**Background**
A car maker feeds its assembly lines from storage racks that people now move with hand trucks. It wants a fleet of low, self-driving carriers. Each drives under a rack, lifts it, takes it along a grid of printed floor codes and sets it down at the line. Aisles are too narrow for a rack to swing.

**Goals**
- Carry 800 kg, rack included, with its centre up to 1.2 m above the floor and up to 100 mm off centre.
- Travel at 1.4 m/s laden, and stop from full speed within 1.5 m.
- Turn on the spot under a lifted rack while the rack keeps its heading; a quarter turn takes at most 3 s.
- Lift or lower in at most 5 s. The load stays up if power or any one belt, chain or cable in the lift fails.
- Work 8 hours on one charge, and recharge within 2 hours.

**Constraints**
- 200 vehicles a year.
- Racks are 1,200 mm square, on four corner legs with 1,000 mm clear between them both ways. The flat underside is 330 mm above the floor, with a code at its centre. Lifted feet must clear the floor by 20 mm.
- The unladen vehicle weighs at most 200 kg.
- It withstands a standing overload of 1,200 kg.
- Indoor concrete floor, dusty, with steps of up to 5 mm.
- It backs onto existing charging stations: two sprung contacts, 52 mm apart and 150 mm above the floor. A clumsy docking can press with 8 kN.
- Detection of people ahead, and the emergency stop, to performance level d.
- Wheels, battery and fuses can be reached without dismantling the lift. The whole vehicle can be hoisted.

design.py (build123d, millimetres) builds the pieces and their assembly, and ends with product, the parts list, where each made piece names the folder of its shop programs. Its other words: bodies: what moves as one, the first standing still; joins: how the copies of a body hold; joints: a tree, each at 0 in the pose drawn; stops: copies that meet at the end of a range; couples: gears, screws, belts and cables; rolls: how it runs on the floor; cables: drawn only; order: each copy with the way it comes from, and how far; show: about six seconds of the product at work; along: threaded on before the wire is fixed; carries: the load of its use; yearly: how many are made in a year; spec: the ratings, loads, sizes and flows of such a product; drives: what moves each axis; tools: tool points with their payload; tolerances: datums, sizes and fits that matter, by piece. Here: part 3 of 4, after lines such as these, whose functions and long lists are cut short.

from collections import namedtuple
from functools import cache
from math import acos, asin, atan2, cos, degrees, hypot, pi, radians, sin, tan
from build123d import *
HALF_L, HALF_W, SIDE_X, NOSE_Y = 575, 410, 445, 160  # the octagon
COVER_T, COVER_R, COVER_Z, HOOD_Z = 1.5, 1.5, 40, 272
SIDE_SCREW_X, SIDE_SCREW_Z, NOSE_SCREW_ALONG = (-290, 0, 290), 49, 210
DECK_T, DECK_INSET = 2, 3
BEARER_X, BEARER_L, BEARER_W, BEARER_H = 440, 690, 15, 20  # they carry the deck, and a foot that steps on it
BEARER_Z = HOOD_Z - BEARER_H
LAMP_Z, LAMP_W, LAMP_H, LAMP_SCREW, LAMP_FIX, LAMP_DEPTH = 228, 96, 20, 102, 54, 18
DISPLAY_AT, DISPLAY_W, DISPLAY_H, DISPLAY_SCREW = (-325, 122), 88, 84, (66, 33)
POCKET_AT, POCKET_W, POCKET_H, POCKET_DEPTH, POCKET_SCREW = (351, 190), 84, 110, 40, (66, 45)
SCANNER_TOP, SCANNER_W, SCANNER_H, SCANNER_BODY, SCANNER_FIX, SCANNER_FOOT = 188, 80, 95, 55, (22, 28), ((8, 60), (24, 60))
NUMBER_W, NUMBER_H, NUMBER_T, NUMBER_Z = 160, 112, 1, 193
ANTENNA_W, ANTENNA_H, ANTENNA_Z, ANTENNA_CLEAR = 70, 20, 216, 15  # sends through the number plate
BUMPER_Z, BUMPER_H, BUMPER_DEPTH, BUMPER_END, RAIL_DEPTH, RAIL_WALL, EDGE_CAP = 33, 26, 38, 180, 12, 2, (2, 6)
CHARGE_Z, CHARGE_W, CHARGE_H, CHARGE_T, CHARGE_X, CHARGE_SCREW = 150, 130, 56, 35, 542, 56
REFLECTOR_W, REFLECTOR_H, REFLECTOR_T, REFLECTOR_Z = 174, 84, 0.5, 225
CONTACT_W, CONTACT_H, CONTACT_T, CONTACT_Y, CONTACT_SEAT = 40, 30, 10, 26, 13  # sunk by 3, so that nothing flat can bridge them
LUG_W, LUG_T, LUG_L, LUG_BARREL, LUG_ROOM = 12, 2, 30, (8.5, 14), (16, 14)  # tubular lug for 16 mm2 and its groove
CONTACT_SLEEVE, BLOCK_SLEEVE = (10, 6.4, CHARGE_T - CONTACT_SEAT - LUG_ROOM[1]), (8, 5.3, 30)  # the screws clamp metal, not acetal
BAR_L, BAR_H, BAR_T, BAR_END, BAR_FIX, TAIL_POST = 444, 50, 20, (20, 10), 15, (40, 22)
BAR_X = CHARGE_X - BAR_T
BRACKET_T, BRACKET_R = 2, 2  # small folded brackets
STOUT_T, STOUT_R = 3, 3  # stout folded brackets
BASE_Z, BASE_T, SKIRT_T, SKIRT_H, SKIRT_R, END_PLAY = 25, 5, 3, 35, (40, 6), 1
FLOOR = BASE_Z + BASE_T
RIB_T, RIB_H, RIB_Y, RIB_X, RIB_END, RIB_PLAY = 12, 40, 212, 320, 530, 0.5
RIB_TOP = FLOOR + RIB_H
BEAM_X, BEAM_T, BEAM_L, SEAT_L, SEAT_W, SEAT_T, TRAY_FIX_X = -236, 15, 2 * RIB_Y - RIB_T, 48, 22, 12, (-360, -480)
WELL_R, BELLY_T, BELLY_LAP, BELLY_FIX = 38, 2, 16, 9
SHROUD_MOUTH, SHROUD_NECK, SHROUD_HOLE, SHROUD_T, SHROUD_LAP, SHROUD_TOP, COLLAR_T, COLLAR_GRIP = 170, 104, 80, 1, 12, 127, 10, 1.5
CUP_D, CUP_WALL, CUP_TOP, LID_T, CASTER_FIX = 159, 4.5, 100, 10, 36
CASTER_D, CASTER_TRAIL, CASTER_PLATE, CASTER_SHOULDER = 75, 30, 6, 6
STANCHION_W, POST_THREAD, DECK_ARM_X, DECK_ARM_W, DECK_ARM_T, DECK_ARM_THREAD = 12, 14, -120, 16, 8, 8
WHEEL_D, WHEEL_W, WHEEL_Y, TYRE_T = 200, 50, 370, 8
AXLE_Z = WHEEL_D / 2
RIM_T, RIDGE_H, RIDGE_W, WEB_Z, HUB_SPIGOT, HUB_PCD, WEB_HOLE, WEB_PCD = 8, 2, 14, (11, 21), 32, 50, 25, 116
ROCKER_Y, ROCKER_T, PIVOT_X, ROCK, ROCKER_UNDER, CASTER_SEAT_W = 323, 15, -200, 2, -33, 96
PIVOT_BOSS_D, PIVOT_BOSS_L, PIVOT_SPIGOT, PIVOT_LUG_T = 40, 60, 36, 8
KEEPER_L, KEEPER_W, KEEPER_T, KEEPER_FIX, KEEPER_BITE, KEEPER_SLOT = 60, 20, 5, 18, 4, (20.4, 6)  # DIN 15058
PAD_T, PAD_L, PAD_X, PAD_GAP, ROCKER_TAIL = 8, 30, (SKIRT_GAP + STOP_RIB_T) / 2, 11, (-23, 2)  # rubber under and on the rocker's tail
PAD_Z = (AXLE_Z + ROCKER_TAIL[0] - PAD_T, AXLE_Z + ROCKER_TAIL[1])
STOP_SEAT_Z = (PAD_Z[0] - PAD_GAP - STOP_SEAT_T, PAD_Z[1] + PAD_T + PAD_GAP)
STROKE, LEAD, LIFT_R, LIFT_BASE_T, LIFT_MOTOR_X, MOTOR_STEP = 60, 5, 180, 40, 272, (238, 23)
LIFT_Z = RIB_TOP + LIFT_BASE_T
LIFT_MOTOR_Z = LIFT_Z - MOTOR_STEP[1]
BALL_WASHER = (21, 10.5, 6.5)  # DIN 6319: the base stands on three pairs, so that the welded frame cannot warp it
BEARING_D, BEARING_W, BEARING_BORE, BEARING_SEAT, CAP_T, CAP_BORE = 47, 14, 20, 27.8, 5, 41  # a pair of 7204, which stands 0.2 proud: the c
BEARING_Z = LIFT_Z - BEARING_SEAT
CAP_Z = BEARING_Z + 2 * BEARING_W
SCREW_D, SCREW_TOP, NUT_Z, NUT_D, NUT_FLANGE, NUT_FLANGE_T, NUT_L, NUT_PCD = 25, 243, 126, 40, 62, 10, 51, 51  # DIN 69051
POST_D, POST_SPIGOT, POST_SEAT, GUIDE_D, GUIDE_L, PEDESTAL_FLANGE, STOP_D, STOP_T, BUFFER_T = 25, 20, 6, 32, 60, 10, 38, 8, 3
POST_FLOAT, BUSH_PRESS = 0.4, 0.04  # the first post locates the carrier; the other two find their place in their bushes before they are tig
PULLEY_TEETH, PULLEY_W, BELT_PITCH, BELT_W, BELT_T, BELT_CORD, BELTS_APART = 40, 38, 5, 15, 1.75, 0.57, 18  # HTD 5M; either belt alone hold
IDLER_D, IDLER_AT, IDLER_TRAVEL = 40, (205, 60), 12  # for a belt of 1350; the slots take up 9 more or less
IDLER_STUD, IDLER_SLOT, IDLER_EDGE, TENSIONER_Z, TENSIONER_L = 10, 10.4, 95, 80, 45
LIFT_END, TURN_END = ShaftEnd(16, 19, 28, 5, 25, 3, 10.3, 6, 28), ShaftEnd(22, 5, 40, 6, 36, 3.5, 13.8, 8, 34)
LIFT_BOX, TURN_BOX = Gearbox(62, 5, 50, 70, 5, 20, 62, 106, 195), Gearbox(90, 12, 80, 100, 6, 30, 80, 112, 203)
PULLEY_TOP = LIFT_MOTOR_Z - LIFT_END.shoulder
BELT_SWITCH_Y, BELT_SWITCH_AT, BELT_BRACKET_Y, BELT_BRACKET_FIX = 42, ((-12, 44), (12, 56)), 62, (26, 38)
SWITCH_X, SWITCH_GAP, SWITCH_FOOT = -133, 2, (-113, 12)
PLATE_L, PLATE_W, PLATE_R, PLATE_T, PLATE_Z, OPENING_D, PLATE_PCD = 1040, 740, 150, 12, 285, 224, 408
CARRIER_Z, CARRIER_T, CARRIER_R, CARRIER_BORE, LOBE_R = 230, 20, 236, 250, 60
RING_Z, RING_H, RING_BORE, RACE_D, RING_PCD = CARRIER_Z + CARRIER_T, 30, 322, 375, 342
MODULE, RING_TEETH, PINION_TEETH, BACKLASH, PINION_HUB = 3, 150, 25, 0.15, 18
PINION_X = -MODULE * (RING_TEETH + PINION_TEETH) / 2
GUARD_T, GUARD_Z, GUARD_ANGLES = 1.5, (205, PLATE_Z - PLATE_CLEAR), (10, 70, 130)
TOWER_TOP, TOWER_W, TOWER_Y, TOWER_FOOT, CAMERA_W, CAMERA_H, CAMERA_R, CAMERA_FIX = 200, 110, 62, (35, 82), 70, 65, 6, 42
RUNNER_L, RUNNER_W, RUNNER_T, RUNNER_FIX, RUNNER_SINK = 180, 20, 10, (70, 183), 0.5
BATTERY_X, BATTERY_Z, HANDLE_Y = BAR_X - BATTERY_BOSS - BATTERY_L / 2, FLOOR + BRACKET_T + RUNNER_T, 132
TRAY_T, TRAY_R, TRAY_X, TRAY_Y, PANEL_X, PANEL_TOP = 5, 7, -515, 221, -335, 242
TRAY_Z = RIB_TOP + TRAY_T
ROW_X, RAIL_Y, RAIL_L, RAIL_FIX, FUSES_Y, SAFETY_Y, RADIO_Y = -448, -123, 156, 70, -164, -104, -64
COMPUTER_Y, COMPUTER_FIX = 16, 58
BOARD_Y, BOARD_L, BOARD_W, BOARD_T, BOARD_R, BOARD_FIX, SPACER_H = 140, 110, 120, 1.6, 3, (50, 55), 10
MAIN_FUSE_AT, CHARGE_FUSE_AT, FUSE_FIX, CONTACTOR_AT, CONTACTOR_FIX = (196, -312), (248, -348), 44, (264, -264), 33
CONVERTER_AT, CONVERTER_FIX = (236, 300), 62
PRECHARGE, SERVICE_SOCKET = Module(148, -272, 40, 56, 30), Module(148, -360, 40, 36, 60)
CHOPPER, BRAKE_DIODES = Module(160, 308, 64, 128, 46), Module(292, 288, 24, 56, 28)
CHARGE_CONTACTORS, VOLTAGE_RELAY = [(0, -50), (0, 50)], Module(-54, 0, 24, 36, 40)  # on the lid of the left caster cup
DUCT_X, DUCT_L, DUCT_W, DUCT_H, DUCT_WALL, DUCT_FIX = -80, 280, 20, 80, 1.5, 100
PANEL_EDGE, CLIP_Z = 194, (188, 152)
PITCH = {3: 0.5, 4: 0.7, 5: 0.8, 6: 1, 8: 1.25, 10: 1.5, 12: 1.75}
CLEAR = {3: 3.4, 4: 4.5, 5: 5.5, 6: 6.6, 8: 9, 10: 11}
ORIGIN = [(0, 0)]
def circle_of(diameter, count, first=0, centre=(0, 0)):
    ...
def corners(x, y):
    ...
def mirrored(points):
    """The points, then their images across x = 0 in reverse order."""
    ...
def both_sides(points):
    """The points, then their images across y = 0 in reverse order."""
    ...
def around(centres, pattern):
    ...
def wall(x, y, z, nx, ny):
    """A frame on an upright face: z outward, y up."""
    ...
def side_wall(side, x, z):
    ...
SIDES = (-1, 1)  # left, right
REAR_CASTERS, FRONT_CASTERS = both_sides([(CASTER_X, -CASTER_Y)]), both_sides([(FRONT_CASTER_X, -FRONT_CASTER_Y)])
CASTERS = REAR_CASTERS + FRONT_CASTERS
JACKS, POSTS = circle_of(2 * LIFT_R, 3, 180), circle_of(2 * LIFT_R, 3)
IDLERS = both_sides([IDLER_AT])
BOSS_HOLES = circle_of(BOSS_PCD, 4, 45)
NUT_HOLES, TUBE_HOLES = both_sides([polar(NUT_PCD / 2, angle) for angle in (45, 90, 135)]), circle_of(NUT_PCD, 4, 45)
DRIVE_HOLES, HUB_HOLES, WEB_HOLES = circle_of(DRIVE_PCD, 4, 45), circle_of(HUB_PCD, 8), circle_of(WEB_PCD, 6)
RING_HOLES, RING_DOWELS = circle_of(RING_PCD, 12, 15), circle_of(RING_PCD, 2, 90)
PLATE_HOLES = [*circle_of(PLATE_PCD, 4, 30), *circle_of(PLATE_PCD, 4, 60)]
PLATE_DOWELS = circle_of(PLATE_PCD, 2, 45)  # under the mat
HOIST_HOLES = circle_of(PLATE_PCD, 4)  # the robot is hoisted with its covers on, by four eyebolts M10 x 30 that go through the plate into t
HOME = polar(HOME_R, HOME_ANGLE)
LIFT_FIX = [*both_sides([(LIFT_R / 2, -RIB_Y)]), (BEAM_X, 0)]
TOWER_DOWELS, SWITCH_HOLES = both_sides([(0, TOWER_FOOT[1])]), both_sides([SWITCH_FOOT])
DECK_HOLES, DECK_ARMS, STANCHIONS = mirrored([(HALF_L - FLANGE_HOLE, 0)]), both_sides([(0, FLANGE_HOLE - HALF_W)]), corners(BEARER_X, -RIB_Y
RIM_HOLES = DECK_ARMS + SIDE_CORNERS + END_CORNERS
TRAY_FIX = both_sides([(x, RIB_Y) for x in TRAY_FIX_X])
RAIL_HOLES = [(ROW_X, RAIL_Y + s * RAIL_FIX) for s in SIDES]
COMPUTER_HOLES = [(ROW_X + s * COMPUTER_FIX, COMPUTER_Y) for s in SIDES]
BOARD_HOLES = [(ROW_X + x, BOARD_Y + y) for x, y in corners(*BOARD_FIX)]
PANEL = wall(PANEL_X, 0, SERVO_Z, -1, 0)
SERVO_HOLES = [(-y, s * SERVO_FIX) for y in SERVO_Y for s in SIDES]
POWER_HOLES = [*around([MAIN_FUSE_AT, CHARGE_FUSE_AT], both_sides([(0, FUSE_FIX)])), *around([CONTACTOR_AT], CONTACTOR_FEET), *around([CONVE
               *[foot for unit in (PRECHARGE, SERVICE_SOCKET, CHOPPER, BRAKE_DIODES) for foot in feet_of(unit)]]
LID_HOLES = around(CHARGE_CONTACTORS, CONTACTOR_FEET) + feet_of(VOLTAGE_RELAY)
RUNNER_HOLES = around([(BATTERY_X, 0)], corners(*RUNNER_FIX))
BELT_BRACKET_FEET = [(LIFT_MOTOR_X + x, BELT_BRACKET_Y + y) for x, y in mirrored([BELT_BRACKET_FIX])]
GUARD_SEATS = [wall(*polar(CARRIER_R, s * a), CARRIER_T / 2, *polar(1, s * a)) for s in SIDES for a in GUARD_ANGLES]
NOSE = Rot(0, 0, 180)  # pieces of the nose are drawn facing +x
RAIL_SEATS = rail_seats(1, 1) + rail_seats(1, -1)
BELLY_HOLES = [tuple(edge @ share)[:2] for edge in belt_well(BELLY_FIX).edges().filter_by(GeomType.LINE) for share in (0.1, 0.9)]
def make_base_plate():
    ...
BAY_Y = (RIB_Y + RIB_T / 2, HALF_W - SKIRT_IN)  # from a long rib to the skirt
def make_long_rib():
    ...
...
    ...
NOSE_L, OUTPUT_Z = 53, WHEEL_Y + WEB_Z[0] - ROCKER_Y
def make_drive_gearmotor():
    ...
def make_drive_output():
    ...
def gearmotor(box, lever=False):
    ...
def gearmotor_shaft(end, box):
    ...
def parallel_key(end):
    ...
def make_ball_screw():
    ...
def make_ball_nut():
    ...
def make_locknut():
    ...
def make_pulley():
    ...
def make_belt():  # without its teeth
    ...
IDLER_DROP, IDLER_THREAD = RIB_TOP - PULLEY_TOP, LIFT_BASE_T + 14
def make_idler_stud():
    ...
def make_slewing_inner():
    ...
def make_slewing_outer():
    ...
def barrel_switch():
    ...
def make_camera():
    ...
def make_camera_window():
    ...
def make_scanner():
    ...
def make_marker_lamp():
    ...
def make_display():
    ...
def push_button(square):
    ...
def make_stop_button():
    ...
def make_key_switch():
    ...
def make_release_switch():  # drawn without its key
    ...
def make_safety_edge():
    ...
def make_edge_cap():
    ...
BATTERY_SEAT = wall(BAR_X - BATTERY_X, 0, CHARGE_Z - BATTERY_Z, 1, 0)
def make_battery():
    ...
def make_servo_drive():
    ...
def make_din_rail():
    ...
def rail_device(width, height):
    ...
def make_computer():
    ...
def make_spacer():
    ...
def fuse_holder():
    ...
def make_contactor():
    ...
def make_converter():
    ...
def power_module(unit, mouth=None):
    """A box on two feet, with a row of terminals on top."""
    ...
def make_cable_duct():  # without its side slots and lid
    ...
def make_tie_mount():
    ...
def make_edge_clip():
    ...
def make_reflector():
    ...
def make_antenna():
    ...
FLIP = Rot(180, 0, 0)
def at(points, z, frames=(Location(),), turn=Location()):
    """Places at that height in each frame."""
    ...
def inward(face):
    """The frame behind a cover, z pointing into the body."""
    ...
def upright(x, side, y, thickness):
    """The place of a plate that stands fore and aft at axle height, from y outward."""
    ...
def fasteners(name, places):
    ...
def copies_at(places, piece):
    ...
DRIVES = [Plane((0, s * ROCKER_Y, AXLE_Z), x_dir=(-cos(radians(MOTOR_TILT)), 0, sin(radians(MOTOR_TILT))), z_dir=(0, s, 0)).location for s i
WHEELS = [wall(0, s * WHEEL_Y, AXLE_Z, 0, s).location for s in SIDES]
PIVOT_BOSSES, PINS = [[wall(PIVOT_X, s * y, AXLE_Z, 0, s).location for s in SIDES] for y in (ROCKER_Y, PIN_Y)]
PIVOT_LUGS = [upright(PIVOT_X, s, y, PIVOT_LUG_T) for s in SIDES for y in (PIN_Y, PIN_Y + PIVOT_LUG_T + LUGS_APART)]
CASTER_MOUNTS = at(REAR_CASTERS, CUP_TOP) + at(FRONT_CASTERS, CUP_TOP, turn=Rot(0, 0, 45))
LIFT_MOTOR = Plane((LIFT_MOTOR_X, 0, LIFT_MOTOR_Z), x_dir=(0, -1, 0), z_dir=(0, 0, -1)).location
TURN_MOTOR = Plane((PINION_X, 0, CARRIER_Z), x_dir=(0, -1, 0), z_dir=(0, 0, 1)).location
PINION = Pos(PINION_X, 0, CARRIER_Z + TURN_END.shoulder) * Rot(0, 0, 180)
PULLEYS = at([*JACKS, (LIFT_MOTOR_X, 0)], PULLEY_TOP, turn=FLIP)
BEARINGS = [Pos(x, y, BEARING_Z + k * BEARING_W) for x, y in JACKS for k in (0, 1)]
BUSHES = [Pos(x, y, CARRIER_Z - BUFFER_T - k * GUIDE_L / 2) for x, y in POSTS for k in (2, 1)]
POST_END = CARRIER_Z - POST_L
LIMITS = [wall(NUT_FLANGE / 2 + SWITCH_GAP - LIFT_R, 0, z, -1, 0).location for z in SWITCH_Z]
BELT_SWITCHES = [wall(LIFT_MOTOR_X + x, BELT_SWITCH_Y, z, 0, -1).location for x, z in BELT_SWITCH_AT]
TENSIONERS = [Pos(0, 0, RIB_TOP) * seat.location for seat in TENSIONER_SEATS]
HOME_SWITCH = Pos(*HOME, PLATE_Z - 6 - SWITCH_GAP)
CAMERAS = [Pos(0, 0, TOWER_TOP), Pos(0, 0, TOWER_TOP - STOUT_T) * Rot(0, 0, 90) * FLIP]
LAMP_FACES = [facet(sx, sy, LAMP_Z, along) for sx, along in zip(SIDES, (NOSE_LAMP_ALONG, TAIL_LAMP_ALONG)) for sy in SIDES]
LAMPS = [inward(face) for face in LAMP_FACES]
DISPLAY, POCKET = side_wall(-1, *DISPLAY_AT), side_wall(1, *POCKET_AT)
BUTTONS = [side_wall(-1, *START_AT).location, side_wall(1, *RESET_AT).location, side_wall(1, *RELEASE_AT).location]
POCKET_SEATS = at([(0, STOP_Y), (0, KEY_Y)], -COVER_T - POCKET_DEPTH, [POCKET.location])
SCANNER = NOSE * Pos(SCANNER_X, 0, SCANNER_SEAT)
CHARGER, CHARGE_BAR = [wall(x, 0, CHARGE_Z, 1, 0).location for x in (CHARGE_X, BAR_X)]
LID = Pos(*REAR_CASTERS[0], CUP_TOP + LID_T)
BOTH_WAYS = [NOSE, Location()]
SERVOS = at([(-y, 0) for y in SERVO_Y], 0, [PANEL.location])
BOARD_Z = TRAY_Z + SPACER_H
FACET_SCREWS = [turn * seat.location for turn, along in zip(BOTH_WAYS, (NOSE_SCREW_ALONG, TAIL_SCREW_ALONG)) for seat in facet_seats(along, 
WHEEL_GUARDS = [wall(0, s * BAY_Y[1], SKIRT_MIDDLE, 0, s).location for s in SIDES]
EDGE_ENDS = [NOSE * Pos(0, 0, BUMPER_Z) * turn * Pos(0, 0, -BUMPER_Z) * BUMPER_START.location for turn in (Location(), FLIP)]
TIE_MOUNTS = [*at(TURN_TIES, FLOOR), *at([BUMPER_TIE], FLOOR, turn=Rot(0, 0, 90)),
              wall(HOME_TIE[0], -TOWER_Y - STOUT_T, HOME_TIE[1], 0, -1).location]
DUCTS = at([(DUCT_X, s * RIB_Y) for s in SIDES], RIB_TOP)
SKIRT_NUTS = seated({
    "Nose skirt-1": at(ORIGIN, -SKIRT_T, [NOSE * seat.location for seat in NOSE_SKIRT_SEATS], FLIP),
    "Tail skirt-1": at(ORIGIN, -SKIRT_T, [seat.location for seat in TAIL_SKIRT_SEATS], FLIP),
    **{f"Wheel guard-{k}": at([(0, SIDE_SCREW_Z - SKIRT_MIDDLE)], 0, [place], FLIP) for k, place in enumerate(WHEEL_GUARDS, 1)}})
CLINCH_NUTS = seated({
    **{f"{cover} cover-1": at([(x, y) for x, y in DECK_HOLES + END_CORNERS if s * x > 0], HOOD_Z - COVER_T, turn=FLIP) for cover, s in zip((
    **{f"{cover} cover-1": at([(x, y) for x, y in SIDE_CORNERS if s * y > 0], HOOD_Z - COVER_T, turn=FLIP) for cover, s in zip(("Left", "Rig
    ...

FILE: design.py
BOUGHT_SCREWS = {
    "Caster screw": "ISO4762 M8x14", "Belly screw": "ISO7380 M4x6", "Keeper screw": "ISO7380 M8x12", "Drive gearbox screw": "ISO4762 M8x25",
    "Wheel screw": "ISO4762 M6x20", "Duct screw": "ISO7380 M6x12", "Tensioning screw": f"ISO4017 M6x{TENSIONER_L}", "Belt bracket screw": "ISO7380 M5x8",
    "Lift base screw": "ISO4762 M10x30", "Cap screw": "ISO4762 M6x20", "Ball nut screw": "ISO4762 M6x20", "Tube screw": "ISO4762 M6x25",
    "Pedestal screw": "ISO4762 M6x20", "Post screw": "ISO4762 M8x20", "Stop screw": "ISO4762 M8x20", "End screw": "ISO7380 M6x16",
    "Lift gearbox screw": "ISO4762 M5x20", "Turn gearbox screw": "ISO4762 M6x25", "Bracket screw": "ISO4762 M5x12", "Camera screw": "ISO4762 M4x12",
    "Guard screw": "ISO7380 M4x10", "Ring screw": "ISO4762 M8x35", "Plate screw": "ISO10642 M10x30", "Home target screw": "ISO4762 M6x10",
    "Tray screw": "ISO7380 M6x16", "Battery screw": "ISO4762 M6x30", "Servo screw": "ISO4762 M4x10", "Device screw": "ISO7380 M4x8",
    "Board screw": "ISO7380 M3x6", "Power part screw": "ISO4762 M5x10", "Rail screw": "ISO7380 M5x8", "Hood screw": "ISO7380 M5x8",
    "Panel screw": "ISO7380 M4x6", "Lamp screw": "ISO7380 M3x6", "Scanner screw": "ISO7380 M4x8", "Scanner bracket screw": "ISO7380 M4x6",
    "Deck screw": "ISO7380 M4x6", "Block screw": "ISO7380 M5x40", "Terminal screw": "ISO4762 M6x16", "Pinion screw": "ISO7380 M8x20",
    "Stanchion screw": "ISO7380 M6x30", "Charge bracket screw": "ISO4762 M6x20", "Runner screw": "ISO10642 M5x16", "Rim screw": "ISO7380 M4x6",
}

if __name__ == "__main__":
    assembly = Compound(children=[
        Pos(0, 0, BASE_Z) * make_base_plate(),  # Base plate-1
        *copies_at(at([(0, s * RIB_Y) for s in SIDES], FLOOR), make_long_rib()),  # Long rib
        Pos(RIB_X, 0, FLOOR) * Rot(0, 0, 90) * make_cross_rib(),  # Cross rib-1
        Pos(BEAM_X, 0, FLOOR) * make_cross_beam(),  # Cross beam-1
        *copies_at(at(LIFT_FIX[:2], RIB_TOP) + at(LIFT_FIX[2:], RIB_TOP, turn=Rot(0, 0, 90)), make_lift_seat()),  # Lift seat
        *copies_at(at([(0, s * sum(BAY_Y) / 2) for s in SIDES], FLOOR), make_outrigger()),  # Outrigger
        *copies_at(PIVOT_LUGS, make_pivot_lug()),  # Pivot lug
        *copies_at([Pos(PAD_X, 0, FLOOR) * turn for turn in BOTH_WAYS], make_stop_rib()),  # Stop rib
        *copies_at([Pos(x, y, z) for x, y in ROCKER_STOPS for z in STOP_SEAT_Z], make_stop_seat()),  # Stop seat
        *copies_at(at(STANCHIONS, RIB_TOP), make_stanchion()),  # Stanchion
        *copies_at(at(DECK_ARMS, HOOD_Z), make_deck_arm()),  # Deck arm
        *copies_at(at([(BAR_X, s * RIB_Y) for s in SIDES], RIB_TOP), make_tail_post()),  # Tail post
        NOSE * make_nose_skirt(),  # Nose skirt-1
        make_tail_skirt(),  # Tail skirt-1
        *copies_at(WHEEL_GUARDS, make_wheel_guard()),  # Wheel guard
        *copies_at([place for _, place in SKIRT_NUTS], clinch_nut(5)),  # Skirt nut
        *copies_at(at(REAR_CASTERS, FLOOR), make_caster_cup()),  # Caster cup
        *copies_at(CASTER_MOUNTS[:2], make_caster_lid()),  # Caster lid
        Pos(BATTERY_X, 0, FLOOR) * make_battery_tray(),  # Battery tray-1
        *copies_at(at(both_sides([(BATTERY_X, RUNNER_FIX[1])]), BATTERY_Z - RUNNER_T), make_battery_runner()),  # Battery runner
        *fasteners("Runner screw", at(RUNNER_HOLES, BATTERY_Z - RUNNER_SINK)),  # Runner screw
        Pos(0, 0, BASE_Z - BELLY_T) * make_belly_cover(),  # Belly cover-1
        Pos(0, 0, BASE_Z + SHROUD_H) * FLIP * make_camera_shroud(),  # Camera shroud-1
        Pos(0, 0, SHROUD_TOP) * make_shroud_collar(),  # Shroud collar-1
        *fasteners("Belly screw", at(BELLY_HOLES, BASE_Z - BELLY_T, turn=FLIP)),  # Belly screw
        *copies_at(CASTER_MOUNTS, make_caster_plate()),  # Caster plate
        *copies_at(at(CASTERS, CUP_TOP), make_caster_fork()),  # Caster fork
        *copies_at([wall(x + CASTER_TRAIL, y, CASTER_D / 2, 0, s).location for x, y in CASTERS for s in SIDES], make_caster_wheel()),  # Caster wheel
        *fasteners("Caster screw", at(corners(CASTER_FIX, CASTER_FIX), -CASTER_PLATE, CASTER_MOUNTS, FLIP)),  # Caster screw

        *copies_at([upright(0, s, ROCKER_Y, ROCKER_T) for s in SIDES], make_rocker()),  # Rocker
        *copies_at(PIVOT_BOSSES, make_rocker_boss()),  # Rocker boss
        *copies_at(CASTER_MOUNTS[2:], make_caster_seat()),  # Caster seat
        *copies_at([boss * end for boss in PIVOT_BOSSES for end in (FLIP, Pos(0, 0, PIVOT_BOSS_L))], make_pivot_bush()),  # Pivot bush
        *copies_at(PINS, make_pivot_pin()),  # Pivot pin
        *copies_at(at(ORIGIN, KEEPER_Z, PINS), make_pin_keeper()),  # Pin keeper
        *fasteners("Keeper screw", at(KEEPER_HOLES, KEEPER_Z + KEEPER_T, PINS)),  # Keeper screw
        *copies_at([Pos(x, y, z) for x, y in ROCKER_STOPS for z in PAD_Z], make_bump_pad()),  # Bump pad
        *copies_at(DRIVES, make_drive_gearmotor()),  # Drive gearmotor
        *copies_at(at(ORIGIN, ROCKER_Y - WHEEL_Y, WHEELS), make_drive_output()),  # Drive output flange
        *fasteners("Drive gearbox screw", at(DRIVE_HOLES, ROCKER_T, DRIVES)),  # Drive gearbox screw
        *copies_at(WHEELS, make_wheel_centre()),  # Wheel centre
        *copies_at(WHEELS, make_tyre()),  # Tyre
        *fasteners("Wheel screw", at(HUB_HOLES, WEB_Z[1], WHEELS)),  # Wheel screw

        Pos(0, 0, RIB_TOP) * make_lift_base(),  # Lift base-1
        *copies_at(at(LIFT_FIX, RIB_TOP + SEAT_T), ring(*BALL_WASHER)),  # Spherical washer
        *copies_at(at(IDLERS, LIFT_Z) + at(LIFT_FIX, LIFT_Z - SINK[10][1]), ring(20, 10.5, 2)),  # Plain washer
        *fasteners("Lift base screw", at(LIFT_FIX, LIFT_Z - SINK[10][1] + 2)),  # Lift base screw
        *copies_at(DUCTS, make_cable_duct()),  # Cable duct
        *fasteners("Duct screw", at(mirrored([(DUCT_FIX, 0)]), DUCT_WALL, DUCTS)),  # Duct screw
        *copies_at(BEARINGS, ring(BEARING_D, 30.1, BEARING_W)),  # Bearing outer ring
        *copies_at(BEARINGS, ring(30, BEARING_BORE, BEARING_W)),  # Bearing inner ring
        *copies_at(at(JACKS, CAP_Z), make_bearing_cap()),  # Bearing cap
        *fasteners("Cap screw", at(around(JACKS, BOSS_HOLES), CAP_Z + CAP_T)),  # Cap screw
        *copies_at(PULLEYS[:3], make_ball_screw()),  # Ball screw
        *copies_at(at(JACKS, BEARING_Z - 6), make_locknut()),  # Locknut
        *copies_at(at(JACKS, NUT_Z), make_ball_nut()),  # Ball nut
        *copies_at(at(JACKS, TUBE_Z), make_push_tube()),  # Push tube
        *fasteners("Ball nut screw", at(around(JACKS, NUT_HOLES), NUT_Z, turn=FLIP)),  # Ball nut screw
        LIFT_MOTOR * gearmotor(LIFT_BOX),  # Lift gearmotor-1
        PULLEYS[3] * gearmotor_shaft(LIFT_END, LIFT_BOX),  # Lift gearmotor shaft-1
        *fasteners("Lift gearbox screw", at(LIFT_MOTOR_HOLES, RIB_TOP + SINK[5][1], turn=FLIP)),  # Lift gearbox screw
        *copies_at(PULLEYS, parallel_key(LIFT_END)),  # Key
        *copies_at(PULLEYS, make_pulley()),  # Pulley
        *copies_at(at(ORIGIN, LIFT_END.hub, PULLEYS), ring(22, CLEAR[6], 2)),  # End washer
        *fasteners("End screw", at(ORIGIN, LIFT_END.hub + 2, PULLEYS)),  # End screw
        *copies_at(at(IDLERS, RIB_TOP), make_idler_stud()),  # Idler stud
        *copies_at(at(IDLERS, PULLEY_TOP - PULLEY_W), ring(IDLER_D, 12.1, PULLEY_W)),  # Idler roller
        *copies_at(at(IDLERS, LIFT_Z + 2), nut(16, IDLER_STUD, 8.4)),  # Idler nut
        *fasteners("Tensioning screw", at(ORIGIN, IDLER_AT[1] + IDLER_STUD / 2 + TENSIONER_L - IDLER_EDGE, TENSIONERS)),  # Tensioning screw
        *copies_at(TENSIONERS, nut(10, 6, 5.2)),  # Tensioning locknut
        *copies_at([Pos(0, 0, PULLEY_TOP + (s * BELTS_APART - PULLEY_W) / 2) for s in SIDES], make_belt()),  # Lift belt
        Pos(LIFT_MOTOR_X, BELT_BRACKET_Y, FLOOR) * make_belt_switch_bracket(),  # Belt switch bracket-1
        *fasteners("Belt bracket screw", at(BELT_BRACKET_FEET, FLOOR + STOUT_T)),  # Belt bracket screw
        *copies_at(BELT_SWITCHES, barrel_switch()),  # Belt switch
        *copies_at(at(POSTS, LIFT_Z), make_pedestal()),  # Pedestal
        *fasteners("Pedestal screw", at(around(POSTS, BOSS_HOLES), LIFT_Z + PEDESTAL_FLANGE)),  # Pedestal screw
        *copies_at(BUSHES, ring(GUIDE_D + BUSH_PRESS, POST_D + 0.06, GUIDE_L / 2)),  # Guide bush
        *copies_at(at(POSTS, CARRIER_Z, turn=FLIP), make_guide_post()),  # Guide post
        *copies_at(at(POSTS, POST_END) + at(POSTS, CARRIER_Z - BUFFER_T), make_lift_buffer()),  # Lift buffer
        *copies_at(at(POSTS, POST_END - STOP_T), make_stop_disc()),  # Stop disc
        *fasteners("Stop screw", at(POSTS, POST_END - STOP_T, turn=FLIP)),  # Stop screw
        Pos(SWITCH_X, 0, LIFT_Z) * make_switch_bracket(),  # Switch bracket-1
        *copies_at([*LIMITS, HOME_SWITCH], barrel_switch()),  # Proximity switch
        *copies_at([*[wall(SWITCH_X + STOUT_T, 0, z, 1, 0).location for z in SWITCH_Z], Pos(*HOME, RING_Z), *at(ORIGIN, BELT_SWITCH_Y - BELT_BRACKET_Y, BELT_SWITCHES)], nut(18, 12, 6)),  # Switch nut
        Pos(0, 0, LIFT_Z) * make_camera_bracket(),  # Camera bracket-1
        *copies_at(at(TOWER_DOWELS, LIFT_Z - 8), dowel(5, 12)),  # Camera dowel
        *fasteners("Bracket screw", at(SWITCH_HOLES + corners(*TOWER_FOOT), LIFT_Z + STOUT_T)),  # Bracket screw
        *copies_at(CAMERAS, make_camera()),  # Code camera
        *copies_at(CAMERAS, make_camera_window()),  # Camera window
        *fasteners("Camera screw", at(mirrored([(CAMERA_FIX, 0)]), 6, CAMERAS)),  # Camera screw

        Pos(0, 0, CARRIER_Z) * make_carrier(),  # Carrier-1
        *fasteners("Tube screw", at(around(JACKS, TUBE_HOLES), RING_Z - SINK[6][1])),  # Tube screw
        *fasteners("Post screw", at(POSTS, RING_Z - SINK[8][1])),  # Post screw
        Pos(0, 0, CARRIER_Z) * make_gear_guard(),  # Gear guard-1
        *fasteners("Guard screw", at(ORIGIN, GUARD_T, [Pos(0, 0, CARRIER_Z) * seat.location for seat in GUARD_SEATS])),  # Guard screw
        TURN_MOTOR * gearmotor(TURN_BOX, lever=True),  # Turn gearmotor-1
        PINION * gearmotor_shaft(TURN_END, TURN_BOX),  # Turn gearmotor shaft-1
        *fasteners("Turn gearbox screw", at(TURN_MOTOR_HOLES, RING_Z - SINK[6][1])),  # Turn gearbox screw
        PINION * make_pinion(),  # Pinion-1
        PINION * parallel_key(TURN_END),  # Pinion key-1
        PINION * Pos(0, 0, TURN_END.hub) * ring(28, CLEAR[8], 3),  # Pinion washer-1
        *fasteners("Pinion screw", at(ORIGIN, TURN_END.hub + 3, [PINION])),  # Pinion screw
        *copies_at(at(RING_DOWELS, RING_Z - 14), dowel(8, 24)),  # Ring dowel
        Pos(0, 0, RING_Z) * make_slewing_inner(),  # Slewing inner ring-1
        Pos(0, 0, RING_Z) * make_slewing_outer(),  # Slewing gear ring-1
        *fasteners("Ring screw", at(RING_HOLES, RING_Z + RING_H - SINK[8][1])),  # Ring screw
        *copies_at(at(PLATE_DOWELS, PLATE_Z - 16), dowel(12, 24)),  # Plate dowel
        Pos(0, 0, PLATE_Z) * make_lift_plate(),  # Lift plate-1
        Pos(0, 0, PLATE_Z + PLATE_T) * make_mat(),  # Mat-1
        *fasteners("Plate screw", at(PLATE_HOLES, PLATE_Z + PLATE_T)),  # Plate screw
        *fasteners("Home target screw", at([HOME], PLATE_Z, turn=FLIP)),  # Home target screw

        make_electrical_tray(),  # Electrical tray-1
        *fasteners("Tray screw", at(TRAY_FIX, TRAY_Z)),  # Tray screw
        *copies_at(SERVOS, make_servo_drive()),  # Servo drive
        *fasteners("Servo screw", at(SERVO_HOLES, 4, [PANEL.location])),  # Servo screw
        Pos(ROW_X, RAIL_Y, TRAY_Z) * make_din_rail(),  # DIN rail-1
        Pos(ROW_X, FUSES_Y, TRAY_Z) * rail_device(70, 50),  # Fuse block-1
        Pos(ROW_X, SAFETY_Y, TRAY_Z) * rail_device(45, 70),  # Safety controller-1
        Pos(ROW_X, RADIO_Y, TRAY_Z) * rail_device(30, 60),  # Radio-1
        Pos(ROW_X, COMPUTER_Y, TRAY_Z) * make_computer(),  # Navigation computer-1
        *fasteners("Device screw", at(RAIL_HOLES, TRAY_Z + 1) + at(COMPUTER_HOLES, TRAY_Z + 3)),  # Device screw
        *copies_at(at(BOARD_HOLES, TRAY_Z), make_spacer()),  # Board spacer
        Pos(ROW_X, BOARD_Y, BOARD_Z) * make_control_board(),  # Control board-1
        *fasteners("Board screw", at(BOARD_HOLES, BOARD_Z + BOARD_T)),  # Board screw
        Pos(*MAIN_FUSE_AT, FLOOR) * fuse_holder(),  # Main fuse-1
        Pos(*CHARGE_FUSE_AT, FLOOR) * fuse_holder(),  # Charge fuse-1
        *copies_at(at([CONTACTOR_AT], FLOOR) + at(CHARGE_CONTACTORS, 0, [LID]), make_contactor()),  # Contactor
        LID * Pos(VOLTAGE_RELAY.x, VOLTAGE_RELAY.y) * power_module(VOLTAGE_RELAY),  # Voltage relay-1
        Pos(*CONVERTER_AT, FLOOR) * make_converter(),  # Converter-1
        Pos(PRECHARGE.x, PRECHARGE.y, FLOOR) * power_module(PRECHARGE),  # Precharge module-1
        Pos(SERVICE_SOCKET.x, SERVICE_SOCKET.y, FLOOR) * power_module(SERVICE_SOCKET, (32, 16)),  # Charging socket-1
        Pos(CHOPPER.x, CHOPPER.y, FLOOR) * power_module(CHOPPER),  # Brake chopper-1
        Pos(BRAKE_DIODES.x, BRAKE_DIODES.y, FLOOR) * power_module(BRAKE_DIODES),  # Diode module-1
        *fasteners("Power part screw", at(POWER_HOLES, FLOOR + 5) + at(LID_HOLES, 5, [LID])),  # Power part screw
        Pos(BATTERY_X, 0, BATTERY_Z) * make_battery(),  # Battery-1
        CHARGE_BAR * make_charge_bracket(),  # Charge bracket-1
        *fasteners("Charge bracket screw", at(BAR_HOLES, BAR_END[1], [CHARGE_BAR])),  # Charge bracket screw
        *copies_at(at(BATTERY_HOLES, BAR_T, [CHARGE_BAR]), ring(12, 6.4, 1.6)),  # Battery washer
        *fasteners("Battery screw", at(BATTERY_HOLES, BAR_T + 1.6, [CHARGE_BAR])),  # Battery screw
        CHARGER * make_charge_block(),  # Charge block-1
        *copies_at(at(CONTACTS, CHARGE_T - CONTACT_SEAT, [CHARGER]), make_charge_contact()),  # Charge contact
        *copies_at(at(CONTACTS, LUG_ROOM[1], [CHARGER]), ring(*CONTACT_SLEEVE)),  # Contact sleeve
        *copies_at(at(CONTACTS, LUG_ROOM[1], [CHARGER], Rot(0, 180, 0)), make_cable_lug()),  # Cable lug
        *fasteners("Terminal screw", at(CONTACTS, LUG_ROOM[1] - LUG_T, [CHARGER], FLIP)),  # Terminal screw
        *copies_at(at(CHARGE_HOLES, 0, [CHARGER]), ring(*BLOCK_SLEEVE)),  # Block sleeve
        *fasteners("Block screw", at(CHARGE_HOLES, BLOCK_SLEEVE[2], [CHARGER])),  # Block screw
        *copies_at(TIE_MOUNTS, make_tie_mount()),  # Tie mount
        *copies_at([wall(PANEL_X + TRAY_T / 2, s * PANEL_EDGE, z, 0, s).location for s in SIDES for z in CLIP_Z], make_edge_clip()),  # Edge clip

        NOSE * make_bumper_rail(),  # Bumper rail-1
        *fasteners("Rail screw", at(ORIGIN, RAIL_WALL, [NOSE * seat.location for seat in RAIL_SEATS])),  # Rail screw
        NOSE * make_safety_edge(),  # Bumper safety edge-1
        *copies_at(EDGE_ENDS, make_edge_cap()),  # Edge cap
        make_left_cover(),  # Left cover-1
        make_right_cover(),  # Right cover-1
        NOSE * make_nose_cover(),  # Nose cover-1
        make_tail_cover(),  # Tail cover-1
        NOSE * make_nose_liner(),  # Nose liner-1
        *fasteners("Hood screw", [side_wall(s, x, SIDE_SCREW_Z).location for s in SIDES for x in SIDE_SCREW_X] + FACET_SCREWS),  # Hood screw
        *copies_at([place for _, place in CLINCH_NUTS], clinch_nut(4)),  # Clinch nut
        wall(-HALF_L, 0, NUMBER_Z, -1, 0).location * make_number_plate(),  # Number plate-1
        wall(-HALF_L, 0, ANTENNA_Z, -1, 0).location * make_antenna(),  # Antenna-1
        wall(HALF_L, 0, REFLECTOR_Z, 1, 0).location * make_reflector(),  # Reflector-1
        SCANNER * make_scanner_bracket(),  # Scanner bracket-1
        SCANNER * Pos(0, 0, SCANNER_TOP - SCANNER_SEAT) * make_scanner(),  # Laser scanner-1
        *fasteners("Scanner screw", at(corners(*SCANNER_FIX), SCANNER_TOP - SCANNER_SEAT + BRACKET_T, [SCANNER])),  # Scanner screw
        *fasteners("Scanner bracket screw", at(both_sides(SCANNER_FOOT), BRACKET_T, [SCANNER])),  # Scanner bracket screw
        *copies_at(LAMPS, make_marker_lamp()),  # Marker lamp
        *copies_at(LAMPS, make_lamp_bracket()),  # Lamp bracket
        *fasteners("Lamp screw", at(mirrored([(LAMP_FIX, 0)]), LAMP_DEPTH + BRACKET_T, LAMPS)),  # Lamp screw
        inward(DISPLAY) * make_display(),  # Display-1
        inward(POCKET) * make_control_pocket(),  # Control pocket-1
        *fasteners("Panel screw", at(mirrored([(LAMP_SCREW, 0)]), 0, [face.location for face in LAMP_FACES])),  # Panel screw
        *fasteners("Panel screw", at(corners(*DISPLAY_SCREW), 0, [DISPLAY.location]) + at(corners(*POCKET_SCREW), 0, [POCKET.location])),  # Panel screw
        BUTTONS[0] * push_button(square=True),  # Start button-1
        BUTTONS[1] * push_button(square=False),  # Push button-1
        BUTTONS[2] * make_release_switch(),  # Release switch-1

        POCKET_SEATS[0] * make_stop_button(),  # Emergency stop button-1
        POCKET_SEATS[1] * make_key_switch(),  # Key switch-1
        *copies_at(at(ORIGIN, -COVER_T - 6, BUTTONS) + at(ORIGIN, -BRACKET_T - 6, POCKET_SEATS), nut(27, 22, 6)),  # Panel nut
        *copies_at(at(mirrored([(BEARER_X, 0)]), BEARER_Z), make_deck_bearer()),  # Deck bearer
        Pos(0, 0, HOOD_Z) * make_deck(),  # Deck-1
        *fasteners("Stanchion screw", at(STANCHIONS, HOOD_Z + DECK_T)),  # Stanchion screw
        *fasteners("Deck screw", at(DECK_HOLES, HOOD_Z + DECK_T)),  # Deck screw
        *fasteners("Rim screw", at(RIM_HOLES, HOOD_Z + DECK_T)),  # Rim screw
    ])


# ================================================================ the product
def batch(name, count, which=0):
    """The names of so many copies: the first batch of them, or a later one."""
    return [f"{name}-{which * count + k + 1}" for k in range(count)]


def made(name, material, finish, **more):
    return {name: {"folder": name.lower().replace(" ", "_"), "material": material, "finish": finish, **more}}


def bought(name, what, finish, grams, material="steel", threads=()):
    return {name: {"bought": what, "finish": finish, "material": material, "grams": grams, **({"threads": list(threads)} if threads else {})}}


def tapped(points, d, start, end, male=False, pitch=None):
    return [{"male": male, "d": d, "pitch": pitch or PITCH[d], "from": [x, y, start], "to": [x, y, end]} for x, y in points]


def put(names, way, travel=300, **more):
    return {"put": [names] if isinstance(names, str) else names, "from": list(way), "travel": travel, **more}


def first(*names):
    return {"put": list(names)}


def group(name, *steps):
    return {"group": name, "steps": list(steps)}


def hinge(name, on, moves, place, axis):
    return {"name": name, "type": "hinge", "on": on, "moves": moves, "at": list(place), "axis": list(axis)}


UP, DOWN, FORE, AFT = (0, 0, 1), (0, 0, -1), (-1, 0, 0), (1, 0, 0)
LEFT, RIGHT = (0, -1, 0), (0, 1, 0)
NAMED_SIDES = list(enumerate(zip(("left", "right"), SIDES)))
WHITE, BLACK, GREY, ALLOY, ZINC = "#ecebe6 paint", "#232325 paint", "#69676a paint", "aluminium", "zinc steel"
S235, S355, DC01, A6061, A5052 = "mild steel S235", "structural steel S355", "steel DC01", "aluminium 6061-T6", "aluminium 5052-H32"
DRIVE_UNIT = "right-angle planetary gearmotor 20:1, radial load 6 kN, servo motor 48 V 750 W 3000 rpm with 2500-line encoder and 2.4 N m brake with hand release"
LIFT_UNIT = "right-angle planetary gearmotor 15:1, servo motor 48 V 400 W 3000 rpm with multi-turn absolute encoder and 1.5 N m brake"
TURN_UNIT = "right-angle planetary gearmotor 40:1, size 90, 110 N m, radial load 3 kN, servo motor 48 V 400 W 3000 rpm with 2500-line encoder and 1.5 N m brake with hand release"
CASTER, BALL_SCREW = "twin-wheel swivel castor 75 mm, 460 kg, crowned treads of conductive polyurethane", "ball screw 25 x 5 with flanged nut and wipers, DIN 69051, ends machined"
BEARING, SLEWING = "angular contact ball bearing 7204 B-2RS, 20 x 47 x 14", "sealed four-point slewing ring bearing 322 x 456 x 35, gear m3 z150"
IDLER, CAMERA = "belt idler roller 40 x 38 on ball bearings, stud M10", "code reading camera 24 V 4 W with red ring light"
SHAFT_END, TURN_SHAFT_END = [tapped(ORIGIN, end.screw, end.hub - 0.5, end.hub - 20.5) for end in (LIFT_END, TURN_END)]
BUTTON_THREAD = tapped(ORIGIN, 22, 0, -18, True, 1)

pieces = {
    **made("Base plate", S355, BLACK), **made("Long rib", S355, BLACK), **made("Cross rib", S355, BLACK), **made("Cross beam", S355, BLACK),
    **made("Lift seat", S355, BLACK), **made("Outrigger", S235, BLACK), **made("Pivot lug", S355, BLACK), **made("Stop rib", S355, BLACK),
    **made("Stanchion", S355, BLACK), **made("Nose skirt", S235, BLACK), **made("Tail skirt", S235, BLACK), **made("Wheel guard", S235, BLACK),
    **made("Caster cup", S235, BLACK), **made("Caster lid", S235, BLACK), **made("Battery tray", S235, BLACK),
    **made("Stop seat", S355, BLACK), **made("Deck arm", S355, BLACK), **made("Tail post", S355, BLACK),
    **made("Charge bracket", S355, ZINC), **made("Belly cover", DC01, BLACK), **made("Camera shroud", A5052, BLACK), **made("Shroud collar", "foam", "black rubber"),
    **made("Rocker", S355, BLACK), **made("Rocker boss", S355, BLACK), **made("Caster seat", S235, BLACK), **made("Pivot pin", "alloy steel 42CrMo4", "blackened steel"),
    **made("Bump pad", "rubber NR", "black rubber"), **made("Wheel centre", A6061, ALLOY), **made("Tyre", "TPU", "#a5231f plastic"), **made("Belt switch bracket", S235, ZINC),
    **made("Lift base", A6061, ALLOY), **made("Bearing cap", S235, ZINC),
    **made("Push tube", A6061, ALLOY), **made("Pedestal", A6061, ALLOY), **made("Guide post", "hardened shaft steel", "steel"),
    **made("Lift buffer", "rubber NR", "black rubber"), **made("Stop disc", S235, ZINC), **made("Switch bracket", S235, ZINC), **made("Camera bracket", S235, BLACK),
    **made("Carrier", A6061, BLACK), **made("Gear guard", DC01, BLACK), **made("Pinion", "alloy steel 42CrMo4", "blackened steel"),
    **made("Lift plate", A6061, ALLOY), **made("Mat", "rubber NBR", "#4f4644 plastic"),
    **made("Electrical tray", A5052, ALLOY), **made("Control board", "FR4", "green"), **made("Battery runner", "acetal (POM)", "black plastic"),
    **made("Charge block", "acetal (POM)", "#3f8f4f plastic"), **made("Charge contact", "copper", "copper"), **made("Bumper rail", "aluminium 6063-T6", "#7c7876 paint"),
    **made("Left cover", DC01, WHITE), **made("Right cover", DC01, WHITE), **made("Nose cover", DC01, WHITE), **made("Tail cover", DC01, WHITE),
    **made("Nose liner", DC01, WHITE), **made("Control pocket", DC01, WHITE), **made("Scanner bracket", DC01, ZINC), **made("Lamp bracket", DC01, ZINC),
    **made("Deck", A5052, GREY), **made("Deck bearer", A6061, ALLOY), **made("Number plate", "ABS", "#e09a22 plastic"),

    **bought("Caster plate", CASTER, ZINC, 350), **bought("Caster fork", CASTER, ZINC, 690), **bought("Caster wheel", CASTER, "dark grey plastic", 230, "polyurethane"),
    **bought("Drive gearmotor", DRIVE_UNIT, BLACK, 6300, threads=tapped(DRIVE_HOLES, 8, 0, -14)),
    **bought("Drive output flange", DRIVE_UNIT, "steel", 650, threads=tapped(HUB_HOLES, 6, OUTPUT_Z, OUTPUT_Z - 14)),
    **bought("Pivot bush", "flanged plain bearing bush ISO 3547, steel-backed PTFE, 20 x 23 x 21.5", "bronze", 20), **bought("Pin keeper", "axle holder DIN 15058, 20 x 5", ZINC, 42),
    **bought("Spherical washer", "spherical washer with conical seat, DIN 6319 C and D, for M10", "blackened steel", 12),
    **bought("Bearing outer ring", BEARING, "steel", 70), **bought("Bearing inner ring", BEARING, "steel", 40),
    **bought("Ball screw", BALL_SCREW, "steel", 640, threads=SHAFT_END + tapped(ORIGIN, BEARING_BORE, 0, PULLEY_TOP - BEARING_Z - 1, True, 1)),
    **bought("Ball nut", BALL_SCREW, "steel", 400), **bought("Locknut", "bearing locknut KM4, M20 x 1, self-locking", "blackened steel", 20, threads=tapped(ORIGIN, BEARING_BORE, 0, 6, pitch=1)),
    **bought("Lift gearmotor", LIFT_UNIT, BLACK, 3200, threads=tapped(circle_of(LIFT_BOX.pcd, 4, 45), LIFT_BOX.screw, 0, -14)),
    **bought("Lift gearmotor shaft", LIFT_UNIT, "steel", 150, threads=SHAFT_END),
    **bought("Turn gearmotor", TURN_UNIT, BLACK, 5600, threads=tapped(circle_of(TURN_BOX.pcd, 4, 45), TURN_BOX.screw, 0, -14)),
    **bought("Turn gearmotor shaft", TURN_UNIT, "steel", 300, threads=TURN_SHAFT_END),
    **bought("Key", "parallel key DIN 6885 A 5 x 5 x 25", "steel", 5), **bought("End washer", "washer DIN 440 M6, 22 x 2", ZINC, 5),
    **bought("Pinion key", "parallel key DIN 6885 A 6 x 6 x 36", "steel", 10), **bought("Pinion washer", "washer DIN 440 M8, 28 x 3", ZINC, 13),
    **bought("Cable lug", "tubular cable lug 16 mm2, M6, with insulating sleeve", "nickel", 8, "copper"),
    **bought("Pulley", "two-track timing pulley HTD 40-5M-15, bore 16 with keyway", ALLOY, 270, "aluminium"),
    **bought("Lift belt", "toothed belt HTD 1350-5M-15", "black rubber", 75, "rubber"),
    **bought("Idler stud", IDLER, ZINC, 75, threads=tapped(ORIGIN, IDLER_STUD, LIFT_BASE_T - 6, IDLER_THREAD, True)), **bought("Idler roller", IDLER, ALLOY, 135),
    **bought("Belt switch", "photoelectric proximity sensor M12 x 1, 24 V PNP, sees the black belt against its bright pulley", "nickel", 25, "brass", tapped(ORIGIN, 12, 0, -50, True, 1)),
    **bought("Guide bush", "sintered bronze plain bearing bush ISO 2795, 25 x 32 x 30", "bronze", 62, "bronze"),
    **bought("Contact sleeve", "spacer sleeve 10 x 6.4 x 8", "brass", 3, "brass"), **bought("Block sleeve", "spacer sleeve 8 x 5.3 x 30", ZINC, 7),
    **bought("Tie mount", "cable tie mount 19 x 19", "white plastic", 1, "PA6"), **bought("Edge clip", "cable tie edge clip for sheet of 3 to 6", "black plastic", 2, "PA6"),
    **bought("Antenna", "flat adhesive antenna 2.4 and 5 GHz, 70 x 20, with coaxial lead", "black plastic", 8, "PC"),
    **bought("Slewing inner ring", SLEWING, BLACK, 6500),
    **bought("Slewing gear ring", SLEWING, BLACK, 10800, threads=tapped(PLATE_HOLES + HOIST_HOLES, 10, PLATE_Z - RING_Z, PLATE_Z - RING_Z - RING_H)),
    **bought("Proximity switch", "inductive proximity sensor M12 x 1, 24 V PNP, 4 mm", "nickel", 25, "brass", tapped(ORIGIN, 12, 0, -50, True, 1)),
    **bought("Code camera", CAMERA, BLACK, 220, "aluminium"), **bought("Camera window", CAMERA, "#b5605c plastic", 15, "acrylic"),
    **bought("Servo drive", "servo drive 48 V (24 to 70 V), 20 A rated, 60 A peak, CAN, STO, brake and encoder outputs", BLACK, 400, "aluminium"),
    **bought("DIN rail", "top-hat rail EN 60715, 35 x 7.5", ZINC, 55),
    **bought("Fuse block", "rail fuse block 80 V: 5 x 30 A, and 24 V: 4 x 4 A", "grey plastic", 220, "PA6"),
    **bought("Safety controller", "two-channel safety controller 24 V 3 W, PL d, with speed monitor for two encoders and Ethernet", "yellow plastic", 260, "PC"),
    **bought("Radio", "wireless LAN client 24 V 4 W", "dark grey plastic", 150, "PC"),
    **bought("Navigation computer", "fanless navigation computer 24 V 15 W with Ethernet, RS485 and CAN", "dark grey paint", 650, "aluminium"),
    **bought("Board spacer", "hexagon spacer M3 x 10, male and female", "brass", 2, "brass", tapped(ORIGIN, 3, 0, -TRAY_T, True) + tapped(ORIGIN, 3, SPACER_H, SPACER_H - 7)),
    **bought("Main fuse", "bolt-down fuse 80 A 80 V in its holder", "black plastic", 90, "PA6"), **bought("Charge fuse", "bolt-down fuse 40 A 80 V in its holder", "black plastic", 90, "PA6"),
    **bought("Voltage relay", "DC voltage monitoring relay 0 to 100 V, isolated input, supply 24 V 1 W, two contacts", "grey plastic", 70, "PA6"),
    **bought("Contactor", "sealed DC contactor 100 A with mirror contact, coil 24 V 6 W", "black plastic", 200, "PA6"),
    **bought("Precharge module", "precharge module: relay with mirror contact, coil 24 V 1 W, and 22 ohm resistor", ALLOY, 120, "aluminium"),
    **bought("Brake chopper", "brake chopper, on at 60 V, with 2 ohm resistor for 3 kJ a stop", ALLOY, 550, "aluminium"),
    **bought("Diode module", "diode module 24 V, two outputs of 1 A, with 2 A fuse", "grey plastic", 40, "PA6"),
    **bought("Charging socket", "two-pole charging socket 80 V 50 A, touch-proof, in its housing", "grey plastic", 90, "PC"),
    **bought("Converter", "DC-DC converter 48 V to 24 V 10 A, fused input", ALLOY, 480, "aluminium"),
    **bought("Battery", "LiFePO4 battery pack 51.2 V 50 Ah with BMS protection, thermistors and contactor; wakes on a charger; three handles", "#2b3a55 paint", 25000,
             threads=[{"male": False, "d": 6, "pitch": 1, "from": list(BATTERY_SEAT.from_local_coords((x, y, 0))), "to": list(BATTERY_SEAT.from_local_coords((x, y, -POST_THREAD)))} for x, y in BATTERY_HOLES]),
    **bought("Cable duct", "wiring duct 20 x 80", "grey plastic", 140, "PVC"),
    **bought("Bumper safety edge", "pressure-sensitive safety edge 26 x 36, 24 V, 8k2", "#3d3836 plastic", 380, "rubber"),
    **bought("Edge cap", "end cap of the safety edge", "#3d3836 plastic", 3, "rubber"),
    **bought("Laser scanner", "safety laser scanner IEC 61496 type 3, PL d, 24 V 6 W, switched protective fields to 3 m", "black plastic", 600, "PC", tapped(corners(*SCANNER_FIX), 4, 0, -8)),
    **bought("Marker lamp", "four-LED marker lamp 24 V 1 W", "#8f8d8c plastic", 45, "PC", tapped(mirrored([(LAMP_FIX, 0)]), 3, LAMP_DEPTH, LAMP_DEPTH - 8)),
    **bought("Display", "status display 4 inch, 24 V 2 W", "#2e2d30 plastic", 220, "PC", tapped(corners(*DISPLAY_SCREW), 4, 0, 8)),
    **bought("Start button", "push button switch 22 mm with square bezel, 24 V", "#77777a paint", 35, "aluminium", BUTTON_THREAD),
    **bought("Push button", "push button switch 22 mm, 24 V", "#77777a paint", 30, "aluminium", BUTTON_THREAD),
    **bought("Reflector", "self-adhesive retroreflective target 174 x 84", "#a9a8b0 plastic", 9, "PC"),
    **bought("Emergency stop button", "emergency stop switch 22 mm, mushroom 40, two NC contacts, 24 V", "red plastic", 55, "PA6", BUTTON_THREAD),
    **bought("Key switch", "key switch 22 mm, 24 V", "dark grey plastic", 60, "PA6", BUTTON_THREAD),
    **bought("Release switch", "key switch 22 mm, spring return, two NO contacts, 24 V; the key comes out only at off", "#77777a paint", 55, "brass", BUTTON_THREAD),
    **bought("Panel nut", "panel nut M22 x 1", "nickel", 10, "brass", tapped(ORIGIN, 22, 0, 6, pitch=1)),
    **{name: {"bought": what} for name, what in {**BOUGHT_SCREWS, "Switch nut": "ISO4035 M12x1", "Clinch nut": "CLINCH M4", "Skirt nut": "CLINCH M5",
                                                 "Idler nut": "ISO4032 M10", "Plain washer": "ISO7089 M10", "Tensioning locknut": "ISO4032 M6", "Battery washer": "ISO7089 M6",
                                                 "Camera dowel": "ISO2338 5x12", "Ring dowel": "ISO2338 8x24", "Plate dowel": "ISO2338 12x24"}.items()},
}
for name in ("Plate screw", "Hood screw", "Panel screw", "Deck screw", "Wheel screw", "Terminal screw"):
    pieces[name]["finish"] = ZINC
pieces["Rim screw"]["finish"] = GREY
for name in {*BOUGHT_SCREWS, "Idler stud"} - {"Terminal screw", "Tensioning screw"}:
    pieces[name]["lock"] = "medium-strength thread lock"

turning_end = lambda k: [f"Key-{k}", f"End washer-{k}", f"End screw-{k}"]
bodies = {
    "chassis": ["Base plate-1"],
    **{f"{side} rocker": [*[f"{name}-{k + 1}" for name in ("Rocker", "Rocker boss", "Caster seat", "Drive gearmotor")], f"Caster plate-{k + 3}", *batch("Pivot bush", 2, k),
                          *batch("Bump pad", 2, k), *batch("Caster screw", 4, k + 2), *batch("Drive gearbox screw", 4, k)] for k, (side, _) in NAMED_SIDES},
    **{f"{side} wheel": [f"Wheel centre-{k + 1}", f"Tyre-{k + 1}", f"Drive output flange-{k + 1}", *batch("Wheel screw", 8, k)] for k, (side, _) in NAMED_SIDES},
    **{f"caster fork {k}": [f"Caster fork-{k}"] for k in range(1, 5)},
    **{f"caster wheel {k}": [f"Caster wheel-{k}"] for k in range(1, 9)},
    **{f"ball screw {k}": [f"Ball screw-{k}", f"Locknut-{k}", f"Pulley-{k}", *batch("Bearing inner ring", 2, k - 1), *turning_end(k)] for k in (1, 2, 3)},
    "lift motor shaft": ["Lift gearmotor shaft-1", "Pulley-4", *turning_end(4)],
    **{f"idler {k}": [f"Idler roller-{k}"] for k in (1, 2)},
    "carrier": ["Carrier-1", "Gear guard-1", "Turn gearmotor-1", "Slewing inner ring-1", "Proximity switch-3", "Switch nut-3", *batch("Ball nut", 3), *batch("Push tube", 3),
                *batch("Ball nut screw", 18), *batch("Tube screw", 12), *batch("Guide post", 3), *batch("Post screw", 3), *batch("Lift buffer", 3), *batch("Stop disc", 3),
                *batch("Stop screw", 3), *batch("Guard screw", 6), *batch("Turn gearbox screw", 4), *batch("Ring dowel", 2), *batch("Ring screw", 12)],
    "pinion": ["Turn gearmotor shaft-1", "Pinion-1", "Pinion key-1", "Pinion washer-1", "Pinion screw-1"],
    "table": ["Slewing gear ring-1", "Lift plate-1", "Mat-1", "Home target screw-1", *batch("Plate dowel", 2), *batch("Plate screw", 8)],
}

joints = [
    # The floor sets each rocker, which stands on its wheel and its caster: 10 up or down between the casters.
    *[{**hinge(f"{side} suspension", "chassis", f"{side} rocker", (PIVOT_X, s * (ROCKER_Y + PIVOT_BOSS_L / 2), AXLE_Z), LEFT), "range": [-ROCK, ROCK], "holds_by": "load"}
      for _, (side, s) in NAMED_SIDES],
    *[hinge(f"{side} wheel", f"{side} rocker", f"{side} wheel", (0, s * WHEEL_Y, AXLE_Z), LEFT) for _, (side, s) in NAMED_SIDES],
    *[hinge(f"caster swivel {k}", on, f"caster fork {k}", (x, y, CUP_TOP), UP) for k, ((x, y), on) in enumerate(zip(CASTERS, ("chassis", "chassis", "left rocker", "right rocker")), 1)],
    *[hinge(f"caster axle {n}", f"caster fork {k}", f"caster wheel {n}", (x + CASTER_TRAIL, y, CASTER_D / 2), LEFT) for k, (x, y) in enumerate(CASTERS, 1) for n in (2 * k - 1, 2 * k)],
    {"name": "lift", "type": "slide", "on": "chassis", "moves": "carrier", "at": [0, 0, CARRIER_Z], "axis": UP, "range": [0, STROKE]},
    *[hinge(f"ball screw {k}", "chassis", f"ball screw {k}", (x, y, BEARING_Z), UP) for k, (x, y) in enumerate(JACKS, 1)],
    hinge("lift motor shaft", "chassis", "lift motor shaft", (LIFT_MOTOR_X, 0, LIFT_MOTOR_Z), UP),
    *[hinge(f"idler {k}", "chassis", f"idler {k}", (x, y, PULLEY_TOP), UP) for k, (x, y) in enumerate(IDLERS, 1)],
    hinge("turntable", "carrier", "table", (0, 0, RING_Z), UP),
    hinge("pinion", "carrier", "pinion", (PINION_X, 0, RING_Z), UP),
]

couples = [
    *[{"follows": f"ball screw {k}", "drive": "lift", "ratio": -360 / LEAD, "between": [f"Ball screw-{k}", f"Ball nut-{k}"], "unit": True} for k in (1, 2, 3)],
    {"follows": "lift motor shaft", "drive": "ball screw 1", "between": ["Pulley-4", "Pulley-1"], "belt": "Lift belt-1"},
    *[{"follows": f"idler {k}", "drive": "lift motor shaft", "between": [f"Idler roller-{k}", "Pulley-4"], "belt": f"Lift belt-{k}", "crossed": True} for k in (1, 2)],
    {"follows": "pinion", "drive": "turntable", "ratio": -RING_TEETH / PINION_TEETH, "between": ["Pinion-1", "Slewing gear ring-1"]},
]

TIED_TO = [*["Base plate-1"] * 3, "Camera bracket-1"]
joins = [
    *[[name, "Base plate-1", "weld"] for name in [*batch("Long rib", 2), "Cross rib-1", "Cross beam-1", *batch("Outrigger", 2), *batch("Stop rib", 2),
                                                  "Nose skirt-1", "Tail skirt-1", *batch("Caster cup", 2), "Battery tray-1"]],  # MIG
    *[[name, f"Long rib-{k}", "weld"] for k in (1, 2) for name in ("Cross rib-1", "Cross beam-1", f"Outrigger-{k}", f"Stop rib-{k}", f"Caster cup-{k}", f"Lift seat-{k}", f"Tail post-{k}")],
    ["Lift seat-3", "Cross beam-1", "weld"], ["Cross rib-1", "Tail skirt-1", "weld"],
    *[[name, f"{seat}-{k + 1}", "weld"] for piece, count, seat in (("Pivot lug", 2, "Outrigger"), ("Deck arm", 1, "Outrigger"), ("Stop seat", 2, "Stop rib"), ("Stanchion", 2, "Long rib"))
      for k in (0, 1) for name in batch(piece, count, k)],
    *[[f"{name}-{k}", seat, "weld"] for k in (1, 2) for name, seat in (("Caster lid", f"Caster cup-{k}"), ("Caster cup", "Cross rib-1"), ("Outrigger", "Nose skirt-1"),
                                                                       ("Stop rib", "Tail skirt-1"), ("Rocker boss", f"Rocker-{k}"), ("Caster seat", f"Rocker-{k}"))],
    ["Nose liner-1", "Nose cover-1", "weld"],  # TIG
    *[[f"{name}-{k}", sheet, "press"] for name, nuts in (("Clinch nut", CLINCH_NUTS), ("Skirt nut", SKIRT_NUTS)) for k, (sheet, _) in enumerate(nuts, 1)],
    *[[f"Tyre-{k}", f"Wheel centre-{k}", "overmould"] for k in (1, 2)],
    *[[name, f"Rocker-{k + 1}", "glue"] for k in (0, 1) for name in batch("Bump pad", 2, k)],
    *[[name, f"Rocker boss-{k + 1}", "press"] for k in (0, 1) for name in batch("Pivot bush", 2, k)],
    *[[name, "Bumper safety edge-1", "glue"] for name in batch("Edge cap", 2)],
    *[[name, f"Pedestal-{k + 1}", "press"] for k in range(3) for name in batch("Guide bush", 2, k)],
    *[[f"Lift buffer-{k}", f"Stop disc-{k}", "glue"] for k in (1, 2, 3)],
    *[[f"Lift buffer-{k + 3}", f"Pedestal-{k}", "glue"] for k in (1, 2, 3)],
    *[[f"{name}-{k}", seat, "press"] for name, seat in (("Camera dowel", "Lift base-1"), ("Ring dowel", "Slewing inner ring-1"), ("Plate dowel", "Slewing gear ring-1")) for k in (1, 2)],
    *[[name, "DIN rail-1", "snap"] for name in ("Fuse block-1", "Safety controller-1", "Radio-1")],
    *[[f"Tie mount-{k}", seat, "glue"] for k, seat in enumerate(TIED_TO, 1)],
    *[[name, "Electrical tray-1", "clamp"] for name in batch("Edge clip", 4)],
    ["Mat-1", "Lift plate-1", "glue"], ["Number plate-1", "Nose cover-1", "glue"], ["Antenna-1", "Number plate-1", "glue"], ["Camera shroud-1", "Belly cover-1", "glue"],
    ["Shroud collar-1", "Camera shroud-1", "glue"], ["Reflector-1", "Tail cover-1", "glue"], ["Bumper safety edge-1", "Bumper rail-1", "snap"],
]


def outward(place):
    return tuple(round(v, 4) for v in Plane(place).z_dir)


def opposite(way):
    return tuple(-v for v in way)


def drive_unit(k, side, out):
    n = k + 1
    return [
        group(f"{side} wheel", first(f"Wheel centre-{n}"), {"put": [f"Tyre-{n}"], "in_place": "poured"}),  # injected round the centre in its mould
        group(f"{side} drive unit", first(f"Rocker-{n}"), put(f"Rocker boss-{n}", out, 30), put(f"Caster seat-{n}", DOWN, 100),
              put(f"Pivot bush-{2 * n - 1}", opposite(out), 30), put(f"Pivot bush-{2 * n}", out, 30), put(f"Bump pad-{2 * n - 1}", DOWN, 40), put(f"Bump pad-{2 * n}", UP, 70), *caster(k + 2),
              put([f"Drive gearmotor-{n}", f"Drive output flange-{n}"], opposite(out), 140), put(batch("Drive gearbox screw", 4, k), out, 70)),
        {"put": [f"@{side} drive unit"], "path": [[-PAD_L - 4, 0, 0], [0, 0, 300]]},  # lowered ahead of its place, then slid under the hook
        put(f"Pivot pin-{n}", out, 110), {"put": [f"Pin keeper-{n}"], "path": [[0, 0, -6], [30 * v for v in out]]}, put(batch("Keeper screw", 2, k), out, 30),
        put(f"@{side} wheel", out, 80), put(batch("Wheel screw", 8, k), out, 40)]


def caster(k):
    return [put([f"Caster plate-{k + 1}", f"Caster fork-{k + 1}", *batch("Caster wheel", 2, k)], DOWN, 120), put(batch("Caster screw", 4, k), DOWN, 120)]


def clinch(sheet, travel=20):
    return [put(f"{name}-{k}", outward(place), travel) for name, nuts in (("Clinch nut", CLINCH_NUTS), ("Skirt nut", SKIRT_NUTS)) for k, (seat, place) in enumerate(nuts, 1) if seat == sheet]
